**Background**

A dealer equips spraying contractors who treat small, steep or wet fields that a tractor can't enter. It needs an electric multirotor drone that sprays crops from a 10 L tank. The dealer fits each aircraft out for one contractor, with spray tips and radios to suit the crop and country. One person carries it in a pickup and works it from the field's edge.

**Goals**

- Treat one hectare with one 10 L filling, in ten minutes' flight, and land with a fifth of the charge left.
- Stop without dripping.
- Fold and unfold without tools, and stand folded between wheel arches 1,150 mm apart.
- Change batteries without tools.
- If one motor fails, come down level, even if the aircraft turns.

**Constraints**

- 60 aircraft a year.
- Take-off mass with a full tank: 25 kg at most, the limit of the contractors' licence class.
- Landings at 2 g, full, straight down on one side first. In a landing with drift the undercarriage may bend, but the filled tank must stay held at 2 g in any level direction.
- Spray drift, dust and splashes of crop chemicals; no flight in rain.
- Standard flat fan tips to ISO 10625, with a 15 mm flange, which the contractors hold in stock.
- Tips and radios must be exchangeable with hand tools.
- Works cost: at most 4,500 euros, batteries included.
- The maker is a small machining and sheet-metal shop. It does no composite work, and its deburring tumbler takes nothing longer than 300 mm.

---

**What 25 kg asks of the rotors**

Ten litres leaves 15 kg for the aircraft. Full, it weighs 245 N. A gust needs about twice that in thrust.

Four rotors would be cheapest, but with one gone a quadcopter can't stay level unless it spins fast. With six, I can idle the rotor opposite the dead one and let four carry 61 N each. Eight would do it more gently. For the same disc area they would be 506 mm across and, with 59 mm between tips, stand 738 mm from the centre, against 643 mm for six. The arms would be 95 mm longer and there would be two more motors to pay for. I take six.

Each gives 41 N in hover. A 584 mm (23 inch) propeller needs 324 W for that ideally and about 465 W at 70 % efficiency. At 3,700 rpm this is 1.2 N m. A 6215 outrunner kit is rated at 1.4 N m and peaks at 2.5 N m, which I estimate gives 89 N at 5,500 rpm: 2.2 times the weight in all. It drives the hub directly, with no reducer. Two 698 bearings carry the shaft, and a screw and washer under the lower one take the thrust. For the structure I use 95 N, as in a gust.

Full hover takes 3.2 kW. As the tank empties the average falls to about 2.4 kW, so ten minutes take 400 Wh. Two 6-cell, 12 Ah packs in series hold 533 Wh and weigh 3.1 kg. Packs of 16 Ah would add about 1 kg that I don't have.

**Arms that thrust holds shut**

The arms reach 455 mm from their hinges to the rotors. Six hinges on a 188 mm radius are 188 mm apart, so 497 mm tubes swung level would cross each other several deep. Folding upward would make thrust open the joint: 95 N × 0.455 m = 43 N m, or about 900 N on a latch 48 mm from the pin. So the arms fold down. The pin lies at the hinge's lower edge, and thrust presses the arm's flange on the frame with about 1.2 kN. The latch carries only the arm's weight and landing shocks. A thumb opens it, and its wedge takes up wear.

The socket is relieved by 0.3 mm near the pin, so it bears at the top of its flange, where the lever is longest. Disc springs clamp the pivot. Their friction of 2.7 N m, against the arm's 2.9 N m, lets a released arm sink gently at first; a hand has to push it the rest of the way.

Front and rear arms hang at 80 degrees, about 9 mm off the floor, which sets the frame's height. The side arms carry the nozzles, and stop at 58 degrees with the nozzle caps on rests of polyurethane rubber, milled and glued to the skids. On a bare skid, a tip that reaches more than 6 mm below its flange would strike the tube; a 10 mm notch in the rest gives it 16 mm. The arms' outermost points are the blade screws: 188 + 456 cos 58.0° + 106 sin 58.0° = 520 mm from the centre, so the folded width is about 1,040 mm.

The tubes are 30 × 1.5 mm. At the socket's mouth the moment is 95 N × 405 mm, which on 912 mm³ gives 42 MPa. They are carbon, 106 g each, and bought cut and drilled, as the shop does no composite work. Drawn 6061-T6 would be cheaper, and the shop could saw and drill it, but six such tubes would weigh 0.44 kg more, and the mass overrules this. How tightly the sockets and saddles may clamp the carbon is to be tested.

**Frame and undercarriage**

Two laser-cut 6061 plates, 344 × 336 mm, stand 44 mm apart: 3 mm below, as heat sink for the speed controllers, and 2 mm above. They are too long for the tumbler, so their outlines get a 0.3 mm chamfer. Milled hinge bases and four V-shaped webs over the legs join them. A moulded canopy would need a tool that 60 a year hardly pays for, and would close off the radios.

Four 20 × 1.5 mm legs splay 23 degrees to two 580 mm skids. On one side first, at 2 g, each leg takes 245 N. Its lever to the socket's mouth is 183 mm, so 45 N m on 375 mm³ gives 119 MPa. Milled sockets and tees with cross bolts join the tubes; there is no welding, and a bent leg can be replaced. Skids and legs are too long to tumble as well: the skids' ends are chamfered, and the legs' are to be deburred by hand.

**Holding ten litres still**

The tank hangs centrally under the plates, with the packs above, so the balance changes little as it empties. It is rotationally moulded in HDPE, 280 × 366 × 136 mm without its sump and raised panels. Blow moulding would need a dearer tool. A sump under the middle keeps the outlet covered when the aircraft leans. Neck and outlet are turned from the same plastic and spin-welded in.

Each side's two straps are one 3 mm 5052-H32 sheet, bent round the tank. At 2 g sideways, 240 N acts on the tank. It lies nearer the front pair, which takes 162 N, or 81 N a strap. Over the free 100 mm, a 25 × 3 mm strap whose lower end can turn would see 81 × 100 / 37.5 = 216 MPa, above its yield of about 193. So an arched brace joins the two sides at the front and another at the rear. Rubber liners and a 12 mm gap under the keel let the straps draw tight.

**Liquid, leads and packs**

One hectare in ten minutes means 1 L/min, if turns take no time. Two 015 tips would give that at 2.2 bar, but a 4 m swath at 4.2 m/s takes 595 s, which leaves no time for turns. So I fit 02 tips, which give 0.6 L/min each at 1.7 bar: at 5 m/s a hectare takes 500 s. Under the tank they would sit close together; under the side arms they are 1,358 mm apart, in the rotors' downwash. A bought diaphragm pump gives up to 5 L/min with relief at 3.5 bar. Valves that open at 0.7 bar stop the drip. Stems and caps are turned from acetal.

The motor leads run through the hinge's 26 mm bore and down the tube, with a slack loop behind the hinge. The delivery hoses sag under the tank, which gives the length that raising an arm takes.

The packs slide into a bent sheet tunnel from behind, past sprung bolts. Pulling the main plug cuts every drive.

**Blades**

There are 720 a year. Shaping them by hand would cost hours each, so I mould them in PA6-GF30, with one cavity for each hand. At 5,500 rpm I estimate a pull of 1,350 N. On a 5 mm screw the nylon would bear 34 MPa on average; a 12 mm bronze bush brings that to 14 MPa. Spin throws the blades out, and wave washers keep them folded when parked.

**Order of building**

Hinge bases with their latches, then legs and skids, go on the lower plate. The tank follows with its straps and pump already on, then the electronics, and the arms with their motors. The top plate closes the frame; it is slotted to pass the latches. Propellers, mast, tunnel and packs come last. For service, with the packs unplugged, the top plate lifts off once 36 screws and the antenna's plug are undone. The receiver lies at the open front edge.

**Check**

- One hectare in ten minutes: missed for now. The mass limit below allows only about 9.2 L, or 0.92 ha. The 02 tips leave 100 s of the ten minutes for turns; swath and turns are to be tested.
- A fifth of the charge left: a quarter by estimate; to be tested.
- No drip: valves fitted; to be tested.
- Folding without tools: met. Between 1,150 mm arches: met, at about 1,040 mm.
- Batteries without tools: met; plug, thumb bolt and pull loop.
- One motor out: four rotors at 61 N need about 1.8 N m, above the rating and below the peak, so the pilot must land at once. To be tested.
- 25 kg: missed on present estimates. The budget of 15.0 kg dry has no margin, and the pieces add up to about 15.2 kg; with aluminium arm tubes it would be 15.6. Leads and delivery hoses add about 0.6 kg: 13 m of phase lead at 24 g/m, 2 m of main lead at 100 g/m, and 0.1 kg of hose and thin leads. That makes 15.8 kg, so until weight is saved, the filling must stay near 9.2 L. Plates 0.5 mm thinner would save 0.25 kg, once their stiffness and the controllers' cooling are worked out. Where the other 0.55 kg can be saved is still to be found, and the first aircraft must be weighed.
- 2 g straight down on one side: 119 MPa in the legs, against a yield of about 240; the joints are to be tested. If the trailing skid grips in a drift with half its load, the legs reach about 260 MPa and may bend, as allowed.
- Tank held at 2 g level: sideways, about 100 MPa in the front straps by estimate. Fore and aft a cross braces each side's two straps, and even without it 60 N × 100 mm on 312 mm³ would give only 19 MPa in each strap; there the tank's raised panels must keep it from sliding. Both directions are to be tested.
- Chemicals: the liquid meets mostly HDPE, acetal, polypropylene and EPDM, but the hoses and the nozzle rests are polyurethane and are to be tested with the chemicals in use, as is the rests' glue. Carbon makes wet aluminium corrode, and in the sockets and saddles only the anodising parts the two, so this is to be tested too. The boards are varnished. The frame and the motors' vents are open, so drift and dust on the electronics and in the motors are to be tested.
- ISO 10625 tips: met for tips that reach less than 16 mm below their flange, 6 mm in the cap and 10 mm in the rest's notch. A longer one would touch the rest when parked, so the longest tip in stock is to be measured.
- Tips and radios with hand tools: met, though slow where the top plate must come off.
- 4,500 euros: not costed, and the carbon tubes add to it. Bought parts and shop hours must be priced before release. Aluminium legs, hand-worked folds, bent sheet and a stock pump serve it.

One trade-off and one danger remain. The filler lies about 100 mm under the plates, so it is filled by hose from the front. The blade's eye is most stressed at the bush's knurl, and needs an overspeed test, behind a guard and on a motor with twice the 2.5 N m. A thrown blade can wound, so the eye must hold twice the pull there, at 7,780 rpm, with the nylon warm and damp, or be made thicker, in a taller hub. The model below has neither thinner plates nor a thicker eye yet; the blade's test, the excess weight and the pricing hold up its release.

design.py (build123d, millimetres) builds the pieces and their assembly, and ends with product, the parts list, where each made piece names the folder of its shop programs. Its other words: bodies: what moves as one, the first standing still; joins: how the copies of a body hold; joints: a tree, each at 0 in the pose drawn; stops: copies that meet at the end of a range; springs: their two ends; cables: drawn only; order: each copy with the way it comes from, and how far; show: about six seconds of the product at work; carries: the load of its use; yearly: how many are made in a year; spec: the ratings, loads, sizes and flows of such a product; drives: what moves each axis; tools: tool points with their payload; balances: it walks, flies, swims or balances. Part 1 of 3:

FILE: design.py
"""The nose points to -y."""
import math
from functools import cache

from build123d import *


CLEAR = {3: 3.4, 4: 4.5, 5: 5.5}  # clearance holes
CLINCH_HOLE = {3: 4.2, 4: 5.4}  # for self-clinching nuts and standoffs
SUNK_HEAD = 6.9  # countersink for ISO 10642 M3
BEND_R = 3
EDGE_BREAK = 0.3  # on the handled edges of plates and skids, which are too large to tumble
UP = (Align.CENTER, Align.CENTER, Align.MIN)
DOWN = (Align.CENTER, Align.CENTER, Align.MAX)
SIDES = (1, -1)


def polar(r, angle):
    return r * math.cos(math.radians(angle)), r * math.sin(math.radians(angle))


def corners(x, y):
    return [(x, y), (-x, y), (-x, -y), (x, -y)]


# ---- Centre frame
DECK_Z, TOP_T, GAP, LOW_T = 544, 2, 44, 3
FLOOR_Z = DECK_Z - TOP_T - GAP  # upper face of the lower plate
BELLY_Z = FLOOR_Z - LOW_T
PLATE_X, PLATE_Y, PLATE_SLANT, PLATE_R = 172, 168, 181, 3
ARMS, ARM_STEP = range(6), 60  # arm 0 points to +x
SPRAY_ARMS = (0, 3)
BOSS_D, BOSS_THREAD, WEB_T, WEB_R = 8, 11, 2.5, 5.2  # a V-shaped web over each leg shares its moment between the plates
SERVICE_OPENING = (120, 110)  # in the top plate, under the hatch
SPARE_HOLES = [(126, 3), (126, -34), (126, -61), (-123, 13)]

# ---- Fold hinge: origin on the pin, x outward, z up
PIVOT_R, AXIS_H, FACE, FULL_FOLD = 188, 22, 5.5, 80
BASE_W, BASE_BACK, BASE_WALL, BASE_FRONT, SLAB_T, BASE_POCKET_R = 38, -50, -18, -12, 6, 6
BASE_HOLES = [(x, s * 13.5) for x in (-44, -23) for s in SIDES]
CHIN_W, CHIN_H, CHIN_BACK, EARS_W, EAR_R = 32, 12, -15.7, 26, 5.8
CABLE_BORE, PIN_D, KNUCKLE_W, WASHER_T = 26, 5, 12, 1
# A friction pivot: disc springs draw the pin's shoulder against the knuckle's bronze bushes, and these against one ear.
# 1,500 N gives 2.7 N m, so that an arm that is let go (2.9 N m when level) sinks gently and has no side play
BUSH_D, BUSH_L, BUSH_FLANGE, DISC_PACK = 7, 5, 10, (4.2, 10, 1.9)
BUSH_FACE = KNUCKLE_W / 2 + WASHER_T
EAR_FACES = (BUSH_FACE, BUSH_FACE + 0.4)  # the ear at +y, on which the knuckle bears, and the free one
PIN_NECK_D, PIN_NECK_L, PIN_HEAD_D, PIN_HEAD_T, PIN_FLAT, PIN_JOURNAL_L, PIN_L, PIN_PLAY = 8, 6.5, 13, 3, FACE - 0.1, 19.5, 28.5, 0.03
FOLD_PIN_SECTION = [(0, -PIN_NECK_L - PIN_HEAD_T), (PIN_HEAD_D / 2 - 0.4, -PIN_NECK_L - PIN_HEAD_T), (PIN_HEAD_D / 2, 0.4 - PIN_NECK_L - PIN_HEAD_T), (PIN_HEAD_D / 2, -PIN_NECK_L),
                    ((PIN_NECK_D - PIN_PLAY) / 2, -PIN_NECK_L), ((PIN_NECK_D - PIN_PLAY) / 2, 0), ((PIN_D - PIN_PLAY) / 2, 0), ((PIN_D - PIN_PLAY) / 2, PIN_JOURNAL_L - 0.5),
                    (2, PIN_JOURNAL_L), (2, PIN_L - 0.4), (1.6, PIN_L), (0, PIN_L)]
POST_W, SHELF_Z, SHELF_BACK = 10, 47.5, -45
FLANGE_R, FLANGE_FRONT, LIP_Z, LIP_W, LIP_R = 20, -1, 51, 16, 2
FACE_RELIEF, STOP_Z, HEEL_LAND = 0.3, 33, 4  # the socket stands clear of the base near the pin; the top of its flange and the tip of its heel are the stops
BARREL_R, BARREL_END, BARREL_FLAT = 18, 50, 6
SOCKET_BORE, SLIT_W, SLIT_SAW, SLIT_AT = 30.15, 1.5, 50, (29, -11.5)  # a carbon tube of 30 +-0.1 slides home; both screws cross the slit
LUG_X, LUG_Z, LUG_R = (22, 43), -0.5, 5
PEG_X, PEG_SEAT, PEG_SEAT_D, PEG_HOLE = 24, 17.5, 7, 3.1  # the cross bolt that keeps the tube from twisting

# ---- Latch: origin on its pin
LATCH_X, LATCH_Z, LATCH_W, LATCH_LIFT, LATCH_PIN_D = -24, 50.5, 16, 15, 4
LATCH_ROOF, LATCH_SLOT, LATCH_HOLE, LATCH_PIN_SEAT = 11, POST_W + 0.6, 4.05, 3.99
TAIL_END, TAIL_STEP = -23, -17  # the tail's end is as narrow as the post, so that the packs pass the rear latches
# The hook is a self-locking wedge. It meets the lip while it still stands open by LATCH_SEAT, so the spring draws the arm tight and takes up wear
LATCH_SEAT, HOOK_WEDGE, HOOK_DROP, HOOK_RAMP, RAMP_TOP = 3, 8, 4.2, 28, 1.5
SPRING_X, SPRING_SEAT_D, SPRING_SINK = -15.5, 7.5, 2
SPRING_D, SPRING_WIRE, SPRING_COILS, SPRING_FREE = 7, 0.8, 8, 23
SPRING_FOOT = SHELF_Z - SPRING_SINK
SPRING_FITTED = LATCH_Z + LATCH_ROOF + SPRING_SINK - SPRING_FOOT

# ---- Arm and motor mount
TUBE_D, TUBE_WALL, TUBE_L = 30, 1.5, 497
MOTOR_X, LEAD_X, LEAD_HOLE = 455, 18, 16  # the motor's plug passes this hole
LOOP_LIFT = 6  # on the spray arms the motor's leads are drawn up by so much, and pass over the nozzle's fitting
DOWEL_D, DOWEL_L, DOWEL_SEAT, DOWEL_HOLE = 3, 6, 2.99, 3.05  # a dowel in the inner saddle sets the rotor's axis
SADDLE_X, SADDLE_W, SADDLE_T, SADDLE_H, SADDLE_GAP, SADDLE_SCREW_Y, SADDLE_THREAD = 36, 46, 10, 19, 0.5, 18.5, 8
MOUNT_L, MOUNT_T, MOUNT_HOLE = 84, 3, 14
MOTOR_HOLES = [polar(16, 45 + 90 * k) for k in range(4)]  # four M4 on a 32 circle
PLUG_R = TUBE_D / 2 - TUBE_WALL + 0.04
PLUG_SECTION = [(0, 1.5), (14.5, 1.5), (15, 1), (15, 0), (12.5, 0), *[p for z in (-2, -5) for p in ((12.5, z), (PLUG_R, z), (PLUG_R, z - 0.8), (12.5, z - 2))],
                (12.5, -8), (11, -8), (11, -1), (0, -1)]
TIE_X, HOSE_D = (80, 378), 8

# ---- Motor, 6215 outrunner: origin under its foot
MOTOR_D, MOTOR_H = 68, 36
BEARING_D, BEARING_BORE, BEARING_W, BEARING_Z = 19, 8, 6, (0, 20.5)  # 698-2RS
BEARING_TOP, BEARING_SEAT, RACE_GAP = BEARING_Z[1] + BEARING_W, BEARING_D / 2 - 0.005, BEARING_Z[1] - BEARING_W  # M7; retaining compound keeps the outer rings fast when the post is warm
PRELOAD = 0.04  # the sleeve is so much shorter than the spacer, which takes the bearings' end play out
STATOR_D, STATOR_BORE, STATOR_Z, STATOR_H, SLOTS, POLES, AIR_GAP = 62, 24, 13, 15, 24, 28, 0.4
RING_Z, RING_TOP, RING_BORE, TOOTH_W = 10, 34.5, 65.4, 2.6
FOOT_T, VENT_R, VENT_D, VENT_NOTCH = 8.5, 27, 9, 6
VENTS = [polar(VENT_R, 30 + 60 * k) for k in range(6)]
STATOR_SEAT, POST_TOP = STATOR_BORE / 2 - 0.02, STATOR_Z + STATOR_H
MOTOR_BASE_SECTION = [(BEARING_SEAT + 0.4, 0), (22, 0), (22, 2), (33, 6), (33, FOOT_T), (13.5, FOOT_T), (13.5, STATOR_Z), (STATOR_SEAT, STATOR_Z),
                      (STATOR_SEAT, POST_TOP - 0.5), (STATOR_SEAT - 0.5, POST_TOP), (8, POST_TOP), (8, BEARING_TOP), (BEARING_SEAT, BEARING_TOP), (BEARING_SEAT, 0.4)]
RACE_SPACER, SHAFT_SLEEVE = (16, 18.9), (8.1, 11)  # bore and outside; they stand between the outer and between the inner rings
BELL_UNDER, BELL_BOSS = 32, 30
BELL_SECTION = [(BEARING_BORE / 2, BEARING_TOP), (5.5, BEARING_TOP), (5.5, BELL_BOSS), (12, BELL_BOSS), (12, BELL_UNDER), (RING_BORE / 2 - 0.4, BELL_UNDER),
                (RING_BORE / 2 - 0.02, BELL_UNDER + 0.4), (RING_BORE / 2 - 0.02, RING_TOP), (MOTOR_D / 2, RING_TOP), (MOTOR_D / 2, MOTOR_H - 0.6),
                (MOTOR_D / 2 - 0.6, MOTOR_H), (BEARING_BORE / 2, MOTOR_H)]
SPOKES, SPOKE_W, BELL_WINDOW = 6, 5, (14, 29)
SHAFT_HEAD_D, SHAFT_HEAD_T, SHAFT_THREAD, SHAFT_END = 9.96, 2, 9, 0.3  # it slides into the bearings and ends short, so that its screw clamps their inner rings
SHAFT_SECTION = [(0, SHAFT_END), (3.7, SHAFT_END), (3.995, SHAFT_END + 0.3), (3.995, BEARING_TOP), (4.015, BEARING_TOP + 0.5), (4.015, MOTOR_H), (SHAFT_HEAD_D / 2, MOTOR_H),
                 (SHAFT_HEAD_D / 2, MOTOR_H + SHAFT_HEAD_T - 0.4), (SHAFT_HEAD_D / 2 - 0.4, MOTOR_H + SHAFT_HEAD_T), (0, MOTOR_H + SHAFT_HEAD_T)]

# ---- Folding propeller, 23 x 11 inch: origin on the bell
# Bells are balanced with their magnets. Blades are weighed and paired, and each propeller is balanced on the bench to 0.01 g m, by sanding the heavier blade.
HUB_L, HUB_W, HUB_R, HUB_FLOOR, HUB_BLOCK, HUB_CAP_T = 68, 16, 3, 7, 23, 3
HUB_SCREW_Y, BLADE_PIVOT, HUB_PILOT, HUB_PILOT_DEPTH = 8, 23, 10, 2.4
ROOT_R, ROOT_T, ROOT_L, ROOT_WEB, ROOT_BORE, WAVE_GAP = 11, 8, 12, 5.4, 12, 0.5  # a bronze bush in the root's eye spreads the blade's pull
GATE_LAND = 0.2  # a flat at the root's end, for a gate that is wide enough to pack the eye
BLADE_BUSH_SECTION = [(2.5, 0), (ROOT_BORE / 2 - 0.3, 0), (ROOT_BORE / 2 + 0.02, 0.5), (ROOT_BORE / 2 + 0.02, ROOT_T), (2.5, ROOT_T)]
BUSH_KNURL_L, BUSH_KNURL_DEPTH = 3, 0.2  # a diamond knurl at the end that goes in last; pressed in hot, the bush stays fast when the nylon swells
HUB_H = HUB_FLOOR + WASHER_T + ROOT_T + WAVE_GAP
SHOULDER_D, SHOULDER_L, SHOULDER_THREAD, SHOULDER_HEAD = 5, 16, 6.5, 9  # a blade's screw stands in the hub like a stud; hub and cap both bear on its shoulder
SHOULDER_SINK = HUB_H + HUB_CAP_T - SHOULDER_L
BLADE_Z = HUB_FLOOR + WASHER_T + ROOT_T / 2
CAMBER, CAMBER_AT = 0.04, 0.4  # NACA 44 series
TRAILING_EDGE = 0.8  # a square land, the thinnest that the melt fills
# distance from the pivot, chord, thickness, pitch angle
BLADE_ROWS = [(8, 21, 5.2, 0), (13, 21, 5.2, 0), (20, 27, 5.2, 7), (30, 37, 5, 16), (43, 44, 4.7, 18.5), (58, 45, 4.3, 19), (80, 45, 4, 18), (105, 43, 3.7, 16.5),
              (135, 39.5, 3.3, 14.5), (170, 34, 2.8, 13), (205, 27.5, 2.3, 11.5), (235, 21, 1.9, 11), (252, 17.5, 1.7, 10.5), (262, 15, 1.5, 10), (269, 11, 1.3, 10)]
# A folded blade swings past square until its neck meets the hub's block.
BLADE_PAST = math.degrees(math.acos(ROOT_R / math.hypot(BLADE_PIVOT - HUB_BLOCK / 2, HUB_W / 2)) - math.atan2(HUB_W / 2, BLADE_PIVOT - HUB_BLOCK / 2))

# ---- Landing gear
SKID_X, SKID_Z, SKID_L, LEG_Y, SPLAY = 352, 17, 580, 80, 23
LEG_D, LEG_WALL, LEG_L, LEG_BORE, CROSS_HOLE = 20, 1.5, 491, 20.1, 4.2
TEE_W, TEE_R, TEE_SEAT, TEE_BOLT, TEE_SQUARE, TEE_H = 26, 7, 14, 25, 32, 50
LEG_REACH = (BELLY_Z - SKID_Z) / math.cos(math.radians(SPLAY))  # skid to lower plate, along the leg
LEG_TOP_X = SKID_X - (BELLY_Z - SKID_Z) * math.tan(math.radians(SPLAY))
LEG_SEAT, LEG_BOLT, LEG_SQUARE, LEG_SOCKET_L, LEG_FLANGE_T = LEG_REACH - TEE_SEAT - LEG_L, 24, 31, 52, 5
LEG_HOLES = [(-24, 0), (12, 20), (12, -20)]
SLEEVE_L, SLEEVE_D, SLEEVE_WAIST, SLEEVE_RIBS, SLEEVE_BORE = 195, 2 * SKID_Z, 29, 10, 19

# ---- Tank
TANK_TOP, TANK_KEEL, TANK_HALF, TANK_NOSE, TANK_TAIL, TANK_WALL, TANK_R = 388, 252, 140, -188, 178, 3, 14
TANK_CHAMFER, TANK_BILGE, KEEL_HALF, CREASE_Y, NOSE_SLOPE = 22, 277, 30, -85, 20
TANK_CHIN, KEEL_FRONT = 312, -112
BAND_HALF, BAND_H, PAD_H = 66, 3, 1.8
NECK_AT, NECK_D, NECK_H, NECK_PITCH, NECK_HOLE, NECK_BORE, NECK_RELIEF = 49, 76, 22, 3, 72, 64, (3, 8)
NECK_SECTION = [(NECK_BORE / 2, -TANK_WALL), (NECK_HOLE / 2 - 0.05, -TANK_WALL), (NECK_HOLE / 2 - 0.05, 0), (41, 0), (41, 1.5), (39.5, NECK_RELIEF[0]),
                (36, NECK_RELIEF[0]), (36, NECK_RELIEF[1]), (NECK_D / 2, NECK_RELIEF[1]), (NECK_D / 2, NECK_H), (NECK_BORE / 2, NECK_H)]
CAP_D, CAP_H, CAP_T, CAP_FLUTES, FLUTE_D, FLUTE_DEPTH, CAP_RELIEF, CAP_VENT = 88, 23, 4, 12, 16, 2, 5, 6
GASKET_T, GASKET_FITTED = 2, 1.6
CAP_SECTION = [(CAP_VENT / 2, 0), (CAP_VENT / 2, CAP_T - 1), (33, CAP_T - 1), (34, CAP_T), (CAP_D / 2 - 3, CAP_T), (CAP_D / 2, CAP_T - 3), (CAP_D / 2, CAP_T - CAP_H),
               (NECK_D / 2, CAP_T - CAP_H), (NECK_D / 2, -CAP_RELIEF), (NECK_D / 2 + 0.5, -CAP_RELIEF), (NECK_D / 2 + 0.5, 0)]
SUMP_Z, SUMP_HALF, SUMP_Y, SUMP_FLARE = 207, 25, (-18, 36), (30, 8, 50)  # its floor, and the lean of its sides, front and back
OUTLET_Y, OUTLET_HOLE, OUTLET_THREAD, OUTLET_H = 12, 20, 12, 9
OUTLET_SECTION = [(OUTLET_THREAD / 2, -OUTLET_H), (11, -OUTLET_H), (11, -3), (16, -3), (16, 0), (OUTLET_HOLE / 2 - 0.05, 0), (OUTLET_HOLE / 2 - 0.05, TANK_WALL),
                  (OUTLET_THREAD / 2, TANK_WALL)]
STRAINER_D, STRAINER_H = 10, 24  # a finger of mesh on the outlet's fitting, with which it comes out
HANGER_Y, HANGER_W, HANGER_T, HANGER_X, HANGER_SCREW_X = (-40, 120), 25, 3, 122, 110
HANGER_MID, HANGER_SPAN = sum(HANGER_Y) / 2, HANGER_Y[1] - HANGER_Y[0]
TRUSS_W, TRUSS_Z, TRUSS_RISE = 14, 440, 72  # a cross joins the two straps of a side, against fore and aft loads
BRACE_Z, BRACE_SCREW_Z, BRACE_BEAM, BRACE_ARCH = (392, 482), (398, 472), 28, (72, 108)  # an arch joins the two sides, against sway
BRACE_T = 2  # the sheet of the braces and the pump's bracket
STRAP_GAP, LINER_T, LINER_FITTED = 12, 2, 1.6  # the screws under the keel draw the lined straps tight round a tank of +-1 %
PANEL_L, PANEL_W, PANEL_H = HANGER_SPAN - HANGER_W - 1.6, 60, 5
HANGER_BOLT_Z, HANGER_BOLT_Y, HANGER_END = TANK_KEEL - 22, 6, TANK_KEEL - 30
PUMP_X, PUMP_Z, PUMP_AXIS, PUMP_PORT, PUMP_HEAD = -52, TANK_KEEL - 39, -26, -44, 24
PUMP_HOLES, PUMP_FOOT_W, PUMP_FOOT_T = corners(18, 31), 76, 4
SUCTION_D, SUCTION_BORE, HOSE_BEND, HOSE_SWEEP = 12, 8, 36, 58

# ---- Nozzle: depths under the arm's axis
STEM_FLANGE_W, STEM_FLANGE_T, STEM_PORT, STEM_FLAT, STEM_END, STEM_BORE = 22, 4, 31, 7.5, 66, 4
STEM_R, STEM_CORE_R, STEM_GROOVES, STEM_GROOVE_W, STEM_THREAD, STEM_THREAD_L = 10, 7, (37.5, 42.5, 47.5), 3, 10, 10  # round grooves, all above the thread
STEM_NECK, STEM_FLAT_END = SADDLE_H + STEM_FLANGE_T, STEM_GROOVES[0] + STEM_GROOVE_W / 2
VALVE_DROP, BODY_END, NOZZLE_END, NOZZLE_THREAD, TIP_FLANGE = 77, 106, 116, 18, 15
NOZZLE_CAP_D, NOZZLE_CAP_H, NOZZLE_CAP_T, NOZZLE_FLUTES, NOZZLE_FLUTE_D, NOZZLE_FLUTE_R = 25, 22, 6, 8, 6, 14.5
NOZZLE_CAP_SECTION = [(6.25, 0), (NOZZLE_CAP_D / 2 - 2, 0), (NOZZLE_CAP_D / 2, 2), (NOZZLE_CAP_D / 2, NOZZLE_CAP_H), (NOZZLE_THREAD / 2, NOZZLE_CAP_H),
                      (NOZZLE_THREAD / 2, NOZZLE_CAP_T + 2.5), (NOZZLE_THREAD / 2 - 0.75, NOZZLE_CAP_T + 2.5), (NOZZLE_THREAD / 2 - 0.75, NOZZLE_CAP_T), (6.25, NOZZLE_CAP_T)]
# The side arms hang until their nozzle caps lie on the rests, which are glued to the skids; a long tip hangs in its rest's notch.
REST_LIFT, REST_FLOOR, REST_NOTCH, REST_W = 12, 2, 13, 26
SKID_WAY, REST_DROP = math.hypot(FLOOR_Z - SKID_Z, SKID_X - PIVOT_R), NOZZLE_END - AXIS_H + REST_LIFT + LEG_D / 2  # the skid's axis from the fold pin: straight, and square to the arm
SIDE_FOLD = math.degrees(math.atan2(FLOOR_Z - SKID_Z, SKID_X - PIVOT_R) - math.asin(REST_DROP / SKID_WAY))
REST_X = math.sqrt(SKID_WAY**2 - REST_DROP**2) - MOTOR_X - SADDLE_X  # the skid's axis lies so far outside the nozzle's

# ---- Battery tunnel, mast and lamp
TUNNEL_W, TUNNEL_H, TUNNEL_SPAN, TUNNEL_T, TUNNEL_FRONT, TUNNEL_BACK = 135, 65, 178, 1.5, -85, 112
TUNNEL_HOLES = [(s * 80, y) for s in SIDES for y in (-52, 93)]
# The packs slide in from behind, on the hatch, to a stop; a sprung bolt rises behind each. Unplugged, with a thumb on the bolt, a pack is drawn out by its loop.
PACK_W, PACK_L, PACK_H, PACK_Y, PACK_PORT, PACK_GAP, CUSHION_T = 65, 190, 58, 26, 24, 0.5, 4
LOOP_W, LOOP_L, LOOP_H, LOOP_Z = 26, 24, 10, 8
STOP_L, STOP_W, STOP_T, STOP_SCREW_X, STOP_Y = 90, 10, 4, 24, PACK_Y - PACK_L / 2 - 5
CATCH_D, CATCH_FLANGE, CATCH_T, CATCH_L, BOLT_D, BOLT_FLATS, BOLT_STROKE, BOLT_RAMP = 14, 17, 2.5, 9, 10, 8, 5.5, 32
CATCH_AT = [(s * 13, PACK_Y + (PACK_L + BOLT_D + 1) / 2) for s in SIDES]
HATCH_W, HATCH_T, HATCH_Y = 130, 3, (STOP_Y - STOP_W / 2, PACK_Y + PACK_L / 2)  # it stands higher than the deck's screws
TONGUE_W, TONGUE_L, HATCH_SCREW_X = 96, 20, 38  # the hatch's sunk screws lie in this tongue, behind the packs
HATCH_SLOT = 5.4  # the stop's screws pass through slots, so that the acetal can grow along the deck when it is warm
MAST_Y, MAST_FOOT_R, MAST_FOOT_T, MAST_BOSS_D, MAST_BOSS_H = -142, 15, 3, 9, 11
MAST_HOLES = [polar(MAST_FOOT_R, 45 + 90 * k) for k in range(4)]
ROD_D, MAST_BORE, POST_Z, POST_L, ROD_L, PUCK_Z = 5, 5.1, 3, 89, 80, 175
ROD_Z, COUPLING_L, MAST_TIE_Z, MAST_LEAD_D = POST_Z + POST_L, 20, 73, 3
COUPLING_SECTION = [(MAST_BORE / 2, 0), (4, 0), (5.5, 7), (5.5, COUPLING_L - 7), (4, COUPLING_L), (MAST_BORE / 2, COUPLING_L)]
SEAT_FLOOR = ROD_Z + ROD_L - PUCK_Z
SEAT_SECTION = [(0, 0), (15, 0), (15, -2), (5.5, -4), (4.5, -14), (MAST_BORE / 2, -14), (MAST_BORE / 2, SEAT_FLOOR), (0, SEAT_FLOOR)]
LAMP_X, LAMP_Y, LAMP_L, LAMP_FLOOR, LENS_D, LENS_T, LAMP_LEAD = -33, -149, 28, 19, 41, 2, 8
LAMP_FINS = (4, 9, 14)
LAMP_SECTION = [(0, 0), (18.5, 0), (19, 0.5), *[p for z in LAMP_FINS for p in ((19, z), (14, z), (14, z + 3), (19, z + 3))], (19, 20), (24, 20), (24, LAMP_L - 1),
                (23, LAMP_L), (LENS_D / 2 + 0.2, LAMP_L), (LENS_D / 2 + 0.2, LAMP_L - 3), (18.5, LAMP_L - 3), (12, LAMP_FLOOR), (0, LAMP_FLOOR)]
BRACKET_W, BRACKET_T, BRACKET_FOOT, BRACKET_HOLES = 24, 2, 22, [(-6, 15), (6, 15)]

# ---- Electronics between the plates
BOARD_Z, POWER_T, POWER_APOTHEM, POWER_HOLES = FLOOR_Z + 5, 2, 50, corners(26, 15)
SOCKET_PAD_R, MAIN_PADS, AUX_PADS = 38, [(9, 0), (-9, 0)], {"supply": (7, 21), "feed": (-7, 21)}
BOARD_POST_H, FC_DECK, FC_DECK_T, FC_PAD_T, FC_SIZE = 15, (62, 60), 1.5, 3, (39, 54, 13)
REG_Y, REG_SIZE, REG_T, REG_HOLES = 137, (84, 52), 1.6, corners(38, 22)
REG_PORTS = {"lamp": (-28, -20), "avionics": (-14, -18), "feed": (-1, -20), "pump": (14, -20), "supply": (27, -20), "switch": (-28, 20)}
FC_PORTS = {**{k: (math.copysign(FC_SIZE[0] / 2, x), 0) if k in SPRAY_ARMS else (26 * x, math.copysign(FC_SIZE[1] / 2, y)) for k in ARMS for x, y in [polar(1, ARM_STEP * k)]},
            "avionics": (-4, FC_SIZE[1] / 2), "mast": (-2, -FC_SIZE[1] / 2), "receiver": (6, -FC_SIZE[1] / 2), "radio": (-FC_SIZE[0] / 2, 18)}
PORT_Z, PORT_DEPTH, RECEIVER_SIZE, RADIO_SIZE = 6, 2.5, (26, 40, 12), (28, 44, 12)
ESC_R, ESC_SIZE, PHASE_R, ESC_TIE_R, PHASE_PLUG_L, PHASE_BUNDLE = 100, (64, 34, 17), 75.5, 110, 8, 6.8
QS8, XT60, MT60 = (26, 13), (15.5, 8), 13  # width and height of the plugs; the last is round
RECEIVER_AT, RADIO_AT, SWITCH_AT, MAST_LEAD_AT, MAIN_PLUG_AT = (24, -140), (118, 150), (-55, 150), (0, MAST_Y + 21), (188, -22, 300)
PUMP_LEAD_AT, SWITCH_D, AERIAL_OFFSET = (10, 97), 8, 8
MAIN_HOLE, PLUG_HOLE, AERIAL_HOLE = 30, 12, 6  # each passes its lead's plug; the grommets are slit, and go in afterwards


# ================================================================ Sketch helpers
def rounded(points):
    """A polygon whose corners (x, y, radius) are rounded; (x, y) stays sharp."""
    spots, runs = [Vector(p[0], p[1]) for p in points], []
    for k, point in enumerate(points):
        here, r = spots[k], point[2] if len(point) > 2 else 0
        a, b = (spots[k - 1] - here).normalized(), (spots[(k + 1) % len(spots)] - here).normalized()
        half = math.acos(max(-1, min(1, a.dot(b)))) / 2
        runs.append([here + a * (r / math.tan(half)), here + (a + b).normalized() * (r / math.sin(half) - r), here + b * (r / math.tan(half))] if r else [here])
    edges = []
    for run, after in zip(runs, runs[1:] + runs[:1]):
        if len(run) == 3:
            edges.append(Edge.make_three_point_arc(*run))
        if (after[0] - run[-1]).length > 1e-6:
            edges.append(Edge.make_line(run[-1], after[0]))
    face = Face(Wire(edges))
    return face if face.normal_at().Z > 0 else -face


def belt(wheels):
    """The outline of a belt that runs anticlockwise round wheels (x, y, radius); a negative radius is a hollow, 0 a corner."""
    ways = []
    for (x0, y0, r0), (x1, y1, r1) in zip(wheels, wheels[1:] + wheels[:1]):
        ways.append(math.atan2(y1 - y0, x1 - x0) - math.asin((r1 - r0) / math.hypot(x1 - x0, y1 - y0)))
    rim = lambda wheel, way: Vector(wheel[0] + wheel[2] * math.sin(way), wheel[1] - wheel[2] * math.cos(way))
    edges = []
    for k, wheel in enumerate(wheels):
        if wheel[2]:
            sign = math.copysign(1, wheel[2])
            turn = sign * (sign * (ways[k] - ways[k - 1]) % math.tau)
            edges.append(Edge.make_three_point_arc(*(rim(wheel, ways[k - 1] + turn * f) for f in (0, 0.5, 1))))
        edges.append(Edge.make_line(rim(wheel, ways[k]), rim(wheels[(k + 1) % len(wheels)], ways[k])))
    return Face(Wire(edges))


def beside(path, by):
    """The open polyline that lies so far to the left of another."""
    ways = [(Vector(*b) - Vector(*a)).normalized() for a, b in zip(path, path[1:])]
    lefts = [Vector(-w.Y, w.X) for w in ways]
    return [tuple(Vector(*p) + (a + b) * (by / (1 + a.dot(b))))[:2] for p, a, b in zip(path, lefts[:1] + lefts, lefts + lefts[-1:])]


def bent(path, t):
    """The edge of a strip of sheet, bent along this centre line."""
    left = [0, *((Vector(*b) - Vector(*a)).cross(Vector(*c) - Vector(*b)).Z for a, b, c in zip(path, path[1:], path[2:])), 0]
    one, other = ([(*p, turn and BEND_R + t * (turn * s < 0)) for p, turn in zip(beside(path, s * t / 2), left)] for s in SIDES)
    return rounded(one + other[::-1])


def half_section(points):
    """(radius, z) points as a face to revolve about z."""
    return Plane.XZ * rounded(points)


def swing(x, z, angle):
    """A point of the side view, turned anticlockwise about the origin."""
    c, s = polar(1, angle)
    return x * c - z * s, x * s + z * c


def hinge_plan(k):
    return Rot(0, 0, ARM_STEP * k) * Pos(PIVOT_R, 0, 0)


LEG_CORNERS = [(s, y) for s in SIDES for y in (LEG_Y, -LEG_Y)]
HINGE_SCREWS = [tuple((hinge_plan(k) * Pos(x, y)).position)[:2] for k in ARMS for x, y in BASE_HOLES]
WEB_AT = [(s * (LEG_TOP_X + u), y + v) for s, y in LEG_CORNERS for u, v in LEG_HOLES]
HANGER_AT = [(s * HANGER_SCREW_X, y) for y in HANGER_Y for s in SIDES]
REG_AT = [(x, REG_Y + y) for x, y in REG_HOLES]
STANDOFF_AT = POWER_HOLES + REG_AT
BRACKET_AT = [(LAMP_X + x, LAMP_Y + y) for x, y in BRACKET_HOLES]
STOP_AT, HATCH_AT = ([(s * x, y) for s in SIDES] for x, y in ((STOP_SCREW_X, STOP_Y), (HATCH_SCREW_X, HATCH_Y[1] + TONGUE_L / 2)))
AERIAL_AT = [(RECEIVER_AT[0] - AERIAL_OFFSET, RECEIVER_AT[1] + 40), swing(RADIO_AT[0] - 34, AERIAL_OFFSET, RADIO_AT[1])]
MAST_AT = [(x, MAST_Y + y) for x, y in MAST_HOLES]


def plate_outline():
    slant_y = (PLATE_SLANT - PLATE_X * math.cos(math.radians(ARM_STEP))) / math.sin(math.radians(ARM_STEP))
    slant_x = (PLATE_SLANT - PLATE_Y * math.sin(math.radians(ARM_STEP))) / math.cos(math.radians(ARM_STEP))
    half = [(PLATE_X, -slant_y), (PLATE_X, slant_y), (slant_x, PLATE_Y), (-slant_x, PLATE_Y)]
    return rounded([(s * x, s * y, PLATE_R) for s in SIDES for x, y in half])


# ================================================================ Centre frame
def make_top_plate():
    with BuildPart() as plate:
        with BuildSketch():
            add(plate_outline())
            RectangleRounded(*SERVICE_OPENING, 10, mode=Mode.SUBTRACT)
            with Locations(*[hinge_plan(k) * Pos(LATCH_X + TAIL_END - 1, 0) for k in ARMS]):  # the plate lifts off past the latches
                RectangleRounded(60, LATCH_W + 1, 1, align=(Align.MIN, Align.CENTER), mode=Mode.SUBTRACT)
        extrude(amount=TOP_T)
        chamfer(plate.edges().filter_by(Plane.XY), EDGE_BREAK)
        with Locations(*HINGE_SCREWS, *WEB_AT):
            Hole(CLEAR[4] / 2)
        with Locations(*SPARE_HOLES):
            Hole(CLEAR[3] / 2)
        with Locations(*TUNNEL_HOLES):
            Hole(CLINCH_HOLE[4] / 2)
        with Locations(*MAST_AT, *STOP_AT, *HATCH_AT):
            Hole(CLINCH_HOLE[3] / 2)
        with Locations(*CATCH_AT):
            Hole(CATCH_D / 2 + 0.1)
        with Locations(MAST_LEAD_AT):
            Hole(PLUG_HOLE / 2)
    return plate.part


def make_lower_plate():
    with BuildPart() as plate:
        with BuildSketch():
            add(plate_outline())
            with Locations(*[hinge_plan(k) * Pos(PLATE_X - PIVOT_R, 0) for k in ARMS if k not in SPRAY_ARMS]):  # for the chins of the hinges
                RectangleRounded(30, CHIN_W + 3, 1, align=(Align.MIN, Align.CENTER), mode=Mode.SUBTRACT)
            with Locations(*[Rot(0, 0, ARM_STEP * k) * Pos(ESC_TIE_R, s * (ESC_SIZE[1] + LOW_T) / 2) for k in ARMS for s in SIDES]):  # for the controllers' ties
                RectangleRounded(6.5, LOW_T, 0.5, mode=Mode.SUBTRACT)
        extrude(amount=LOW_T)
        chamfer([edge for face in plate.faces().filter_by(Plane.XY) for edge in face.outer_wire().edges()], EDGE_BREAK)
        with Locations(*HINGE_SCREWS, *WEB_AT):
            Hole(CLEAR[4] / 2)
        with Locations(*HANGER_AT):
            Hole(CLEAR[5] / 2)
        with Locations(*STANDOFF_AT, *BRACKET_AT):
            Hole(CLINCH_HOLE[3] / 2)
        Hole(MAIN_HOLE / 2)
        with Locations(PUMP_LEAD_AT):
            Hole(PLUG_HOLE / 2)
        with Locations(*AERIAL_AT):
            Hole(AERIAL_HOLE / 2)
        with Locations(SWITCH_AT):
            Hole(SWITCH_D / 2 + 0.1)
    return plate.part


def make_leg_web():
    root, tip = Vector(*LEG_HOLES[0]), Vector(*LEG_HOLES[2])
    along = (tip - root).normalized()
    flank = Vector(along.Y, -along.X) * (WEB_T / 2 + WEB_R)
    half = [(p.X, p.Y, r) for p, r in ((root + along * BOSS_D + flank, -WEB_R), (tip - along * BOSS_D + flank, -WEB_R), (tip, BOSS_D / 2), (tip - along * BOSS_D - flank, -WEB_R))]
    with BuildPart() as web:
        with BuildSketch():
            add(belt([(root.X, 0, BOSS_D / 2), *half, (root.X - flank.length / along.Y, 0, -WEB_R), *[(x, -y, r) for x, y, r in half[::-1]]]))
        extrude(amount=GAP)
        with Locations(*[Pos(x, y) * end for x, y in LEG_HOLES for end in (Pos(0, 0, GAP), Rot(180, 0, 0))]):
            Hole(4 / 2, BOSS_THREAD)
    return web.part


# ================================================================ Fold hinge
def make_hinge_base():
    stop_x, stop_z = swing(-7, LATCH_ROOF, LATCH_LIFT)  # the open latch lies on this corner of the post, the shut one on the front corner
    post = [(SHELF_BACK, GAP), (LATCH_X + 7, GAP), (LATCH_X + 7, LATCH_Z + LATCH_ROOF), (LATCH_X - 1, LATCH_Z + LATCH_ROOF - 0.3),
            (LATCH_X + stop_x, LATCH_Z + stop_z), (LATCH_X + stop_x, SHELF_Z), (SHELF_BACK, SHELF_Z)]
    with BuildPart() as base:
        with BuildSketch(Plane.XZ):  # a C between the plates
            add(rounded([(BASE_BACK, 0), (BASE_FRONT, 0), (BASE_FRONT, GAP), (BASE_BACK, GAP), (BASE_BACK, GAP - SLAB_T),
                         (BASE_WALL, GAP - SLAB_T, BASE_POCKET_R), (BASE_WALL, SLAB_T, BASE_POCKET_R), (BASE_BACK, SLAB_T)]))
        extrude(amount=BASE_W / 2, both=True)
        with BuildSketch(Plane.YZ.offset(BASE_FRONT)) as ring:  # its face stops the arm both ways
            with Locations((0, AXIS_H)):
                Circle(BASE_W / 2)
            with Locations((0, -CHIN_H)):
                Rectangle(CHIN_W, CHIN_H + AXIS_H, align=(Align.CENTER, Align.MIN))
            fillet(ring.vertices().filter_by(lambda v: 0 < v.Y < AXIS_H - 1), 5)
        extrude(amount=-FACE - BASE_FRONT)
        with Locations((CHIN_BACK, 0, 0)):
            Box(BASE_FRONT - CHIN_BACK, CHIN_W, CHIN_H, align=(Align.MIN, Align.CENTER, Align.MAX))
        for s, inside in zip(SIDES, EAR_FACES):  # ears
            with BuildSketch(Plane.XZ.offset(-s * inside)):
                add(belt([(-FACE, -CHIN_H, 0), (0, 0, EAR_R), (-FACE, EAR_R, 0)]))
            extrude(amount=s * (inside - EARS_W / 2))
        with BuildSketch(Plane.XZ):
            add(rounded(post))
        extrude(amount=POST_W / 2, both=True)
        with Locations(Plane.YZ.offset(-FACE) * Pos(0, AXIS_H)):
            CounterSinkHole(CABLE_BORE / 2, CABLE_BORE / 2 + 0.6, 20, 90)
        with Locations(Plane.XZ):
            Hole(PIN_D / 2)
            Cylinder(PIN_NECK_D / 2, EARS_W, align=UP, mode=Mode.SUBTRACT)
            with Locations((LATCH_X, LATCH_Z)):
                Hole(LATCH_PIN_SEAT / 2)
        with Locations(*BASE_HOLES):  # M4, both slabs
            Hole(4 / 2)
        with Locations((LATCH_X + SPRING_X, 0, SHELF_Z)):
            Cylinder(SPRING_SEAT_D / 2, SPRING_SINK, align=DOWN, mode=Mode.SUBTRACT)
    return base.part


def make_arm_socket():
    back, middle = FACE - FACE_RELIEF, sum(LUG_X) / 2
    corner, heel = swing(-back, back * math.tan(math.radians(FULL_FOLD / 2)), FULL_FOLD), [swing(-FACE, z - CHIN_H, FULL_FOLD) for z in (HEEL_LAND, 0)]
    with BuildPart() as socket:
        with BuildSketch(Plane.YZ.offset(-FACE)):  # flange; the latch hooks over its lip
            add(belt([(-13, BARREL_FLAT, 0), (13, BARREL_FLAT, 0), (0, AXIS_H, FLANGE_R), (LIP_W / 2 - 2, LIP_Z - 2, 2), (2 - LIP_W / 2, LIP_Z - 2, 2), (0, AXIS_H, FLANGE_R)]))
        extrude(amount=FACE + FLANGE_FRONT)
        with Locations((-back, 0, STOP_Z)):  # relief under the stop
            Box(FACE, 3 * FLANGE_R, STOP_Z, align=(Align.MAX, Align.CENTER, Align.MAX), mode=Mode.SUBTRACT)
        with BuildSketch(Plane.XZ):  # the lip's rear edge is round, for the latch's ramp
            with Locations((-FACE, LIP_Z)):
                Rectangle(2 * LIP_R, 2 * LIP_R)
            with Locations((LIP_R - FACE, LIP_Z - LIP_R)):
                Circle(LIP_R, mode=Mode.SUBTRACT)
        extrude(amount=LIP_W, both=True, mode=Mode.SUBTRACT)
        with BuildSketch(Plane.YZ.offset(FLANGE_FRONT)):
            add(belt([(-11, BARREL_FLAT, 0), (11, BARREL_FLAT, 0), (0, AXIS_H, BARREL_R)]))
        extrude(amount=BARREL_END - FLANGE_FRONT)
        with BuildSketch(Plane.XZ):  # keel: knuckle, the heel that ends the fold, and two clamp lugs
            add(rounded([(-back, BARREL_FLAT), (*corner, 7), *heel, (LUG_X[0] + 3.5, LUG_Z - LUG_R, 4), (middle, BARREL_FLAT - 1, 4.5),
                         (LUG_X[1] - 3.5, LUG_Z - LUG_R, 4), (BARREL_END - 1.5, LUG_Z - LUG_R, 4), (BARREL_END, BARREL_FLAT)]))
        extrude(amount=KNUCKLE_W / 2, both=True)
        with Locations(Plane.YZ.offset(BARREL_END) * Pos(0, AXIS_H)):
            CounterSinkHole(SOCKET_BORE / 2, SOCKET_BORE / 2 + 0.5, BARREL_END - FLANGE_FRONT, 90)
        with Locations(Pos(-FACE, 0, AXIS_H) * Rot(0, -90, 0)):
            CounterSinkHole(CABLE_BORE / 2, CABLE_BORE / 2 + 0.6, 2 * FACE, 90)
        with BuildSketch(Plane.XZ):  # the slit runs out with the saw's radius
            with Locations((SLIT_AT[0] + SLIT_SAW / 2, SLIT_AT[1])):
                SlotCenterToCenter(SLIT_SAW, SLIT_SAW)
        extrude(amount=SLIT_W / 2, both=True, mode=Mode.SUBTRACT)
        with Locations(Plane.XZ):
            Hole(BUSH_D / 2)
            with Locations(*[(x, LUG_Z) for x in LUG_X]):  # clear in one cheek, M4 in the other
                Hole(4 / 2)
                Cylinder(CLEAR[4] / 2, KNUCKLE_W, align=UP, mode=Mode.SUBTRACT)
        with Locations(*[Pos(PEG_X, s * PEG_SEAT, AXIS_H) * Rot(-90 * s, 0, 0) for s in SIDES]):  # seats for the cross bolt and its nut
            Cylinder(PEG_SEAT_D / 2, 3, align=UP, mode=Mode.SUBTRACT)
            Hole(PEG_HOLE / 2, 5)
    return socket.part


def make_latch():
    lip_x, lip_z = swing(FLANGE_FRONT - LATCH_X, LIP_Z - LATCH_Z, -LATCH_SEAT)
    hook_top, hook_tip = (lip_x + (lip_z - z) * math.tan(math.radians(HOOK_WEDGE - LATCH_SEAT)) for z in (LATCH_ROOF, -HOOK_DROP))
    nose = hook_tip + 0.8 + (HOOK_DROP + RAMP_TOP) / math.tan(math.radians(HOOK_RAMP))
    with BuildPart() as latch:
        with BuildSketch(Plane.XZ):  # thumb tail, cheeks, and a hook with a ramp for the rising lip
            add(rounded([(TAIL_END, LATCH_ROOF + 2), (TAIL_END + 3, LATCH_ROOF), (-5.5, LATCH_ROOF, 3.2), (-3.6, -3.7, 3), (3.6, -3.7, 3), (5.5, LATCH_ROOF, 3.2),
                         (hook_top, LATCH_ROOF, 3.2), (hook_tip, -HOOK_DROP), (hook_tip + 0.8, -HOOK_DROP), (nose, RAMP_TOP, 1.5), (hook_tip + 4, 15, 8), (9, 22, 16),
                         (-9, 16, 12), (TAIL_END, 17, 1.5)]))
        extrude(amount=LATCH_W / 2, both=True)
        with Locations(*[(TAIL_STEP, s * (POST_W + LATCH_W) / 2, LATCH_ROOF) for s in SIDES]):
            Box(LATCH_W, LATCH_W, 2 * LATCH_W, align=(Align.MAX, Align.CENTER, Align.CENTER), mode=Mode.SUBTRACT)
        with Locations((0, 0, LATCH_ROOF)):
            Box(20, LATCH_SLOT, 20, align=DOWN, mode=Mode.SUBTRACT)
            with Locations((SPRING_X, 0)):
                Cylinder(SPRING_SEAT_D / 2, SPRING_SINK, align=UP, mode=Mode.SUBTRACT)
        with Locations(Plane.XZ):
            Hole(LATCH_HOLE / 2)
    return latch.part


def turned(section):
    with BuildPart() as piece:
        revolve(half_section(section), Axis.Z)
    return piece.part


def make_fold_pin():
    with BuildPart() as pin:
        revolve(half_section(FOLD_PIN_SECTION), Axis.Z)
        with Locations((-PIN_FLAT, 0, 0)):  # this flat lies against the chin, so that the pin and its nut never turn
            Box(PIN_HEAD_D, PIN_HEAD_D, PIN_L, align=(Align.MAX, Align.CENTER, Align.MAX), mode=Mode.SUBTRACT)
    return pin.part


def make_fold_bush():  # its flange's chamfer leads the knuckle into the fork
    return turned([(PIN_D / 2, WASHER_T - BUSH_L), (BUSH_D / 2 - 0.3, WASHER_T - BUSH_L), (BUSH_D / 2 + 0.015, WASHER_T - BUSH_L + 0.5), (BUSH_D / 2 + 0.015, 0), (BUSH_FLANGE / 2, 0),
                   (BUSH_FLANGE / 2, WASHER_T - 0.4), (BUSH_FLANGE / 2 - 0.4, WASHER_T), (PIN_D / 2, WASHER_T)])


def make_latch_spring():
    return ring(SPRING_D - 2 * SPRING_WIRE, SPRING_D, SPRING_FITTED)


# ================================================================ Arm
def make_arm_tube():
    with BuildPart() as tube:
        with BuildSketch(Plane.YZ):
            Circle(TUBE_D / 2)
            Circle(TUBE_D / 2 - TUBE_WALL, mode=Mode.SUBTRACT)
        extrude(amount=TUBE_L)
        with Locations(Plane.XZ * Pos(PEG_X - FLANGE_FRONT, 0)):
            Hole(PEG_HOLE / 2)
        with Locations((MOTOR_X + LEAD_X - FLANGE_FRONT, 0, 0)):  # the motor leads leave here
            Cylinder(LEAD_HOLE / 2, TUBE_D, align=DOWN, mode=Mode.SUBTRACT)
        with Locations((MOTOR_X - SADDLE_X - FLANGE_FRONT, 0, 0)):  # drilled in one jig with the cross bolt's hole
            Cylinder(DOWEL_HOLE / 2, TUBE_D, align=UP, mode=Mode.SUBTRACT)
    return tube.part


def saddle(thread_l, corner):
    with BuildPart() as half:
        with BuildSketch():
            add(rounded([(-SADDLE_W / 2, SADDLE_GAP), (SADDLE_W / 2, SADDLE_GAP), (SADDLE_W / 2, SADDLE_H, corner), (-SADDLE_W / 2, SADDLE_H, corner)]))
            Circle(TUBE_D / 2, mode=Mode.SUBTRACT)
        extrude(amount=SADDLE_T / 2, both=True)
        with Locations(*[Plane.XZ * Pos(s * SADDLE_SCREW_Y, 0) for s in SIDES]):
            Hole(3 / 2)
            Hole(CLEAR[3] / 2, SADDLE_H - thread_l)
    return half.part


def make_upper_saddle():
    half = saddle(0, 1)
    with BuildPart() as upper:
        add(half)
        with Locations(Plane.XZ):
            Hole(DOWEL_SEAT / 2)
    return upper.part


def make_lower_saddle():
    return saddle(SADDLE_THREAD, 2)


def make_motor_plate():
    with BuildPart() as plate:
        with BuildSketch():
            RectangleRounded(MOUNT_L, SADDLE_W, 2)
        extrude(amount=MOUNT_T)
        Hole(MOUNT_HOLE / 2)
        with Locations(*MOTOR_HOLES):
            Hole(CLEAR[4] / 2)
        with Locations(*corners(SADDLE_X, SADDLE_SCREW_Y)):
            Hole(CLEAR[3] / 2)
    return plate.part


def make_tube_plug():
    return turned(PLUG_SECTION)


# ================================================================ Motor
def make_motor_base():
    with BuildPart() as base:
        revolve(half_section(MOTOR_BASE_SECTION), Axis.Z)
        with Locations(*MOTOR_HOLES):
            Cylinder(4 / 2, STATOR_Z, align=UP, mode=Mode.SUBTRACT)
        with Locations(*VENTS):  # cooling air; the leads take one of them
            Hole(VENT_D / 2)
        with PolarLocations(VENT_R, 2, 90):  # they are laid into it from the rim, with their plug on
            Box(VENT_D, VENT_NOTCH, FOOT_T, align=(Align.MIN, Align.CENTER, Align.MIN), mode=Mode.SUBTRACT)
    return base.part


def bell_windows():
    with BuildSketch() as windows:
        Circle(BELL_WINDOW[1])
        Circle(BELL_WINDOW[0], mode=Mode.SUBTRACT)
        with PolarLocations(MOTOR_D / 4, SPOKES, 90):
            Rectangle(MOTOR_D / 2, SPOKE_W, mode=Mode.SUBTRACT)
        fillet(windows.vertices(), 3.2)
    return windows.sketch


def make_motor_bell():
    windows = bell_windows()
    with BuildPart() as bell:
        revolve(half_section(BELL_SECTION), Axis.Z)
        extrude(windows, amount=MOTOR_H, dir=(0, 0, 1), mode=Mode.SUBTRACT)
        with Locations(*[(0, s * HUB_SCREW_Y) for s in SIDES]):
            Hole(3 / 2)
    return bell.part


def make_motor_shaft():
    with BuildPart() as shaft:
        revolve(half_section(SHAFT_SECTION), Axis.Z)
        Cylinder(5 / 2, SHAFT_THREAD, align=UP, mode=Mode.SUBTRACT)
    return shaft.part


def make_race_spacer():
    return ring(*RACE_SPACER, RACE_GAP)


def make_shaft_sleeve():
    return ring(*SHAFT_SLEEVE, RACE_GAP - PRELOAD)


def make_stator():
    with BuildPart() as stator:
        with BuildSketch(Plane.XY.offset(STATOR_Z)):  # laminations
            Circle(STATOR_D / 2)
            Circle(STATOR_D / 2 - 1.2, mode=Mode.SUBTRACT)
            with PolarLocations(STATOR_D / 2, SLOTS, 180 / SLOTS):
                Rectangle(4, 1.8, mode=Mode.SUBTRACT)
            with PolarLocations(24, SLOTS):
                Rectangle(13, TOOTH_W)
            Circle(19)
            Circle(STATOR_BORE / 2, mode=Mode.SUBTRACT)
        extrude(amount=STATOR_H)
        with BuildSketch(Plane.XY.offset(STATOR_Z - 3)):  # a coil on each tooth
            with PolarLocations(24.5, SLOTS):
                Polygon((-5, -2.2), (4.7, -3.3), (4.7, 3.3), (-5, 2.2), align=None)
        extrude(amount=STATOR_H + 6)
    return stator.part


def make_magnet_ring():
    with BuildPart() as rotor:
        with BuildSketch(Plane.XY.offset(RING_Z)):
            Circle(MOTOR_D / 2)
            Circle(RING_BORE / 2, mode=Mode.SUBTRACT)
        extrude(amount=RING_TOP - RING_Z)
        with BuildSketch(Plane.XY.offset(STATOR_Z)):
            with PolarLocations(STATOR_D / 2 + AIR_GAP, POLES):
                Rectangle(2, 5.6, align=(Align.MIN, Align.CENTER))
        extrude(amount=STATOR_H)
    return rotor.part


# ================================================================ Propeller
def make_hub():
    with BuildPart() as hub:
        with BuildSketch():
            RectangleRounded(HUB_W, HUB_L, HUB_R)
        extrude(amount=HUB_FLOOR)
        Box(HUB_W, HUB_BLOCK, HUB_H, align=UP)
        Cylinder(HUB_PILOT / 2, HUB_PILOT_DEPTH, align=UP, mode=Mode.SUBTRACT)  # centres on the shaft's head
        with Locations(*[(0, s * HUB_SCREW_Y) for s in SIDES]):
            Hole(CLEAR[3] / 2)
        with Locations(*[Pos(0, s * BLADE_PIVOT) * Rot(180, 0, 0) for s in SIDES]):
            CounterBoreHole(SHOULDER_D / 2, (SHOULDER_HEAD + 0.5) / 2, SHOULDER_SINK)
    return hub.part


def make_hub_cap():
    with BuildPart() as cap:
        with BuildSketch():
            RectangleRounded(HUB_W, HUB_L, HUB_R)
        extrude(amount=HUB_CAP_T)
        with Locations(*[(0, s * HUB_SCREW_Y) for s in SIDES]):
            Hole(CLEAR[3] / 2)
        with Locations(*[(0, s * BLADE_PIVOT) for s in SIDES]):
            Hole(SHOULDER_D / 2)
    return cap.part


def blend(x):
    """0 in the oval of a blade's neck, 1 where the section has become an aerofoil."""
    return min(max((x - BLADE_ROWS[1][0]) / (BLADE_ROWS[3][0] - BLADE_ROWS[1][0]), 0), 1)


def aerofoil(x, chord, thick, pitch):
    """A section across the blade, with its nose at +y."""
    points, shape = [], blend(x)
    for k in range(21):
        along, across = polar(1, 18 * k)
        u = (1 + along) / 2  # from the nose, in chords
        naca = 2.969 * math.sqrt(u) - 1.26 * u - 3.516 * u**2 + 2.843 * u**3 - 1.036 * u**4
        half = (thick - TRAILING_EDGE / 3) / 2 * (shape * naca + (1 - shape) * abs(across)) + TRAILING_EDGE / 2 * u
        camber = shape * CAMBER * chord * (1 - ((u - CAMBER_AT) / (CAMBER_AT if u < CAMBER_AT else 1 - CAMBER_AT)) ** 2)
        y = chord * (0.5 - u)
        points.append((x, y, camber + (half if k < 10 else -half) + y * math.tan(math.radians(pitch))))
    return Face(Wire([Edge.make_spline(points, parameters=list(range(21))), Edge.make_line(points[-1], points[0])]))

@cache
def make_blade_ccw():
    with BuildPart() as blade:
        loft([aerofoil(*row) for row in BLADE_ROWS], ruled=True)
        with BuildSketch():
            add(rounded([(-ROOT_R, -ROOT_R, ROOT_R), (ROOT_L, -ROOT_R, 2), (ROOT_L, ROOT_R, 2), (-ROOT_R, ROOT_R, ROOT_R)]))
            with Locations((GATE_LAND - ROOT_R, 0)):
                Rectangle(ROOT_R, ROOT_R, align=(Align.MAX, Align.CENTER), mode=Mode.SUBTRACT)
        extrude(amount=ROOT_WEB / 2, both=True, taper=2)
        with BuildSketch():  # the eye
            Circle(ROOT_R - 1)
        extrude(amount=ROOT_T / 2, both=True, taper=2)
        Hole(ROOT_BORE / 2)
    return blade.part


def make_blade_bush():
    return turned(BLADE_BUSH_SECTION)


def make_blade_cw():
    other = make_blade_ccw()
    with BuildPart() as blade:
        add(other)
        mirror(about=Plane.XZ, mode=Mode.REPLACE)
    return blade.part


# ================================================================ Landing gear
LEG_CROSS = (TEE_BOLT - TEE_SEAT, LEG_REACH - LEG_BOLT - TEE_SEAT)
LEG_PLANE = Plane(Rot(0, 180 - SPLAY, 0))  # z runs down the leg from the lower plate


def make_leg_socket():
    edge = lambda side, z: (side * TEE_W / 2 / math.cos(math.radians(SPLAY)) - z * math.tan(math.radians(SPLAY)), z)
    with BuildPart() as socket:
        with BuildSketch():
            add(belt([(LEG_HOLES[0][0], 8, 6), (LEG_HOLES[0][0], -8, 6), (LEG_HOLES[2][0] + 4, LEG_HOLES[2][1], 6), (LEG_HOLES[1][0] + 4, LEG_HOLES[1][1], 6)]))
        extrude(amount=-LEG_FLANGE_T)
        with BuildSketch(Plane.XZ):
            add(rounded([(-21, 0), (-21, -LEG_FLANGE_T), (*edge(-1, -LEG_FLANGE_T), 4.2), swing(-TEE_W / 2, -LEG_SQUARE, SPLAY), swing(TEE_W / 2, -LEG_SQUARE, SPLAY),
                         (*edge(1, -LEG_FLANGE_T - 3.5), 4.2), (22, -LEG_FLANGE_T), (22, 0)]))
        extrude(amount=TEE_W / 2, both=True)
        with BuildSketch(LEG_PLANE.offset(LEG_SQUARE)):
            Circle(TEE_W / 2 - 0.2)
        extrude(amount=LEG_SOCKET_L - LEG_SQUARE)
        with Locations(LEG_PLANE.offset(LEG_SOCKET_L)):
            CounterSinkHole(LEG_BORE / 2, LEG_BORE / 2 + 0.5, LEG_SOCKET_L - LEG_SEAT, 90)
        with Locations(Plane.XZ * Pos(*swing(0, -LEG_BOLT, SPLAY))):
            Hole(CROSS_HOLE / 2)
        with Locations(*LEG_HOLES):
            Hole(CLEAR[4] / 2, LEG_FLANGE_T)
    return socket.part


def make_skid_tee():
    with BuildPart() as tee:
        with BuildSketch(Plane.XZ):
            add(rounded([(-TEE_W / 2, -TEE_W / 2, TEE_R), (TEE_W / 2, -TEE_W / 2, TEE_R), (TEE_W / 2, TEE_SQUARE), (-TEE_W / 2, TEE_SQUARE)]))
            Circle(LEG_BORE / 2, mode=Mode.SUBTRACT)
        extrude(amount=TEE_W / 2, both=True)
        with Locations((0, 0, TEE_SQUARE)):
            Cylinder(TEE_W / 2 - 0.2, TEE_H - TEE_SQUARE, align=UP)
        with Locations((0, 0, TEE_H)):
            CounterSinkHole(LEG_BORE / 2, LEG_BORE / 2 + 0.5, TEE_H - TEE_SEAT, 90)
        with Locations(Plane.XZ * Pos(0, TEE_BOLT), Plane.YZ):
            Hole(CROSS_HOLE / 2)
    return tee.part


def gear_tube(start, end, cross):
    with BuildPart() as tube:
        with BuildSketch(Plane.XY.offset(start)):
            Circle(LEG_D / 2)
            Circle(LEG_D / 2 - LEG_WALL, mode=Mode.SUBTRACT)
        extrude(amount=end - start)
        with Locations(*[Plane.XZ * Pos(0, z) for z in cross]):
            Hole(CROSS_HOLE / 2)
    return tube.part


def make_leg():
    return gear_tube(0, LEG_L, LEG_CROSS)


def make_skid():
    with BuildPart() as skid:
        add(gear_tube(-SKID_L / 2, SKID_L / 2, (-LEG_Y, LEG_Y)))
        chamfer([edge for end in skid.faces().filter_by(Plane.XY) for edge in end.edges()], EDGE_BREAK)
    return skid.part


def make_skid_sleeve():
    pitch = SLEEVE_L / SLEEVE_RIBS
    with BuildPart() as sleeve:
        with BuildSketch(Plane.XZ):
            with BuildLine():
                Polyline((SLEEVE_WAIST / 2, 0), (SLEEVE_BORE / 2, 0), (SLEEVE_BORE / 2, SLEEVE_L), (SLEEVE_WAIST / 2, SLEEVE_L))
                for k in range(SLEEVE_RIBS):
                    ThreePointArc((SLEEVE_WAIST / 2, k * pitch), (SLEEVE_D / 2, (k + 0.5) * pitch), (SLEEVE_WAIST / 2, (k + 1) * pitch))
            make_face()
        revolve(axis=Axis.Z)
    return sleeve.part


# ================================================================ Tank
SHOULDER = Pos(0, CREASE_Y, TANK_TOP) * Rot(NOSE_SLOPE, 0, 0)  # the sloping front of the top
NECK = SHOULDER * Pos(0, -NECK_AT, BAND_H)
PAD_OUTLINE = [(50, -14), (50, -46), (72, -48), (112, -58), (96, -18), (72, -14)]


def faceted(side, across, plan, inset):
    """The form with these three outlines, the last two given for +x; all its edges are rounded."""
    with BuildPart() as form:
        for plane, points, mode in ((Plane.YZ, side, Mode.ADD), (Plane.XZ, across + [(-x, z) for x, z in across[::-1]], Mode.INTERSECT),
                                    (Plane.XY, plan + [(-x, y) for x, y in plan[::-1]], Mode.INTERSECT)):
            with BuildSketch(plane):
                add(rounded(points))
                offset(amount=-TANK_R, kind=Kind.INTERSECTION)
            extrude(amount=2 * TANK_TOP, both=True, mode=mode)
        offset(amount=TANK_R - inset, kind=Kind.ARC)
    return form.part


def sump_form(inset):
    """A funnel under the middle of the keel: it keeps the outlet covered whichever way the aircraft leans."""
    top = TANK_BILGE + TANK_R
    out, fore, aft = ((top - SUMP_Z) * math.tan(math.radians(lean)) for lean in SUMP_FLARE)
    return faceted([(SUMP_Y[0], SUMP_Z), (SUMP_Y[1], SUMP_Z), (SUMP_Y[1] + aft, top), (SUMP_Y[0] - fore, top)], [(SUMP_HALF, SUMP_Z), (SUMP_HALF + out, top)],
                   [(TANK_HALF, TANK_NOSE), (TANK_HALF, TANK_TAIL)], inset)


def tank_form(half, lift, inset):
    """The tank's form out to half its width, with its top lifted."""
    top = TANK_TOP + lift
    nose = top - (CREASE_Y - TANK_NOSE) * math.tan(math.radians(NOSE_SLOPE))
    side = [(CREASE_Y, top), (TANK_NOSE, nose), (TANK_NOSE, TANK_CHIN), (KEEL_FRONT, TANK_KEEL), (TANK_TAIL, TANK_KEEL), (TANK_TAIL, top)]
    across = [(KEEL_HALF, TANK_KEEL), (half, TANK_BILGE), (half, top - TANK_CHAMFER), (half - TANK_CHAMFER, top)]
    plan = [(half - 35, TANK_NOSE), (half, TANK_NOSE + 32), (half, TANK_TAIL - 25), (half - 25, TANK_TAIL)]
    if lift:  # the raised band down the middle
        side = [(CREASE_Y, top), (TANK_NOSE + 2, nose + 1), (TANK_NOSE + 2, TANK_CHIN + 4), (TANK_TAIL - 12, TANK_CHIN + 4), (TANK_TAIL - 12, top)]
        across, plan = [(half, TANK_KEEL), (half, top)], [(half, TANK_NOSE), (half, TANK_TAIL)]
    return faceted(side, across, plan, inset)
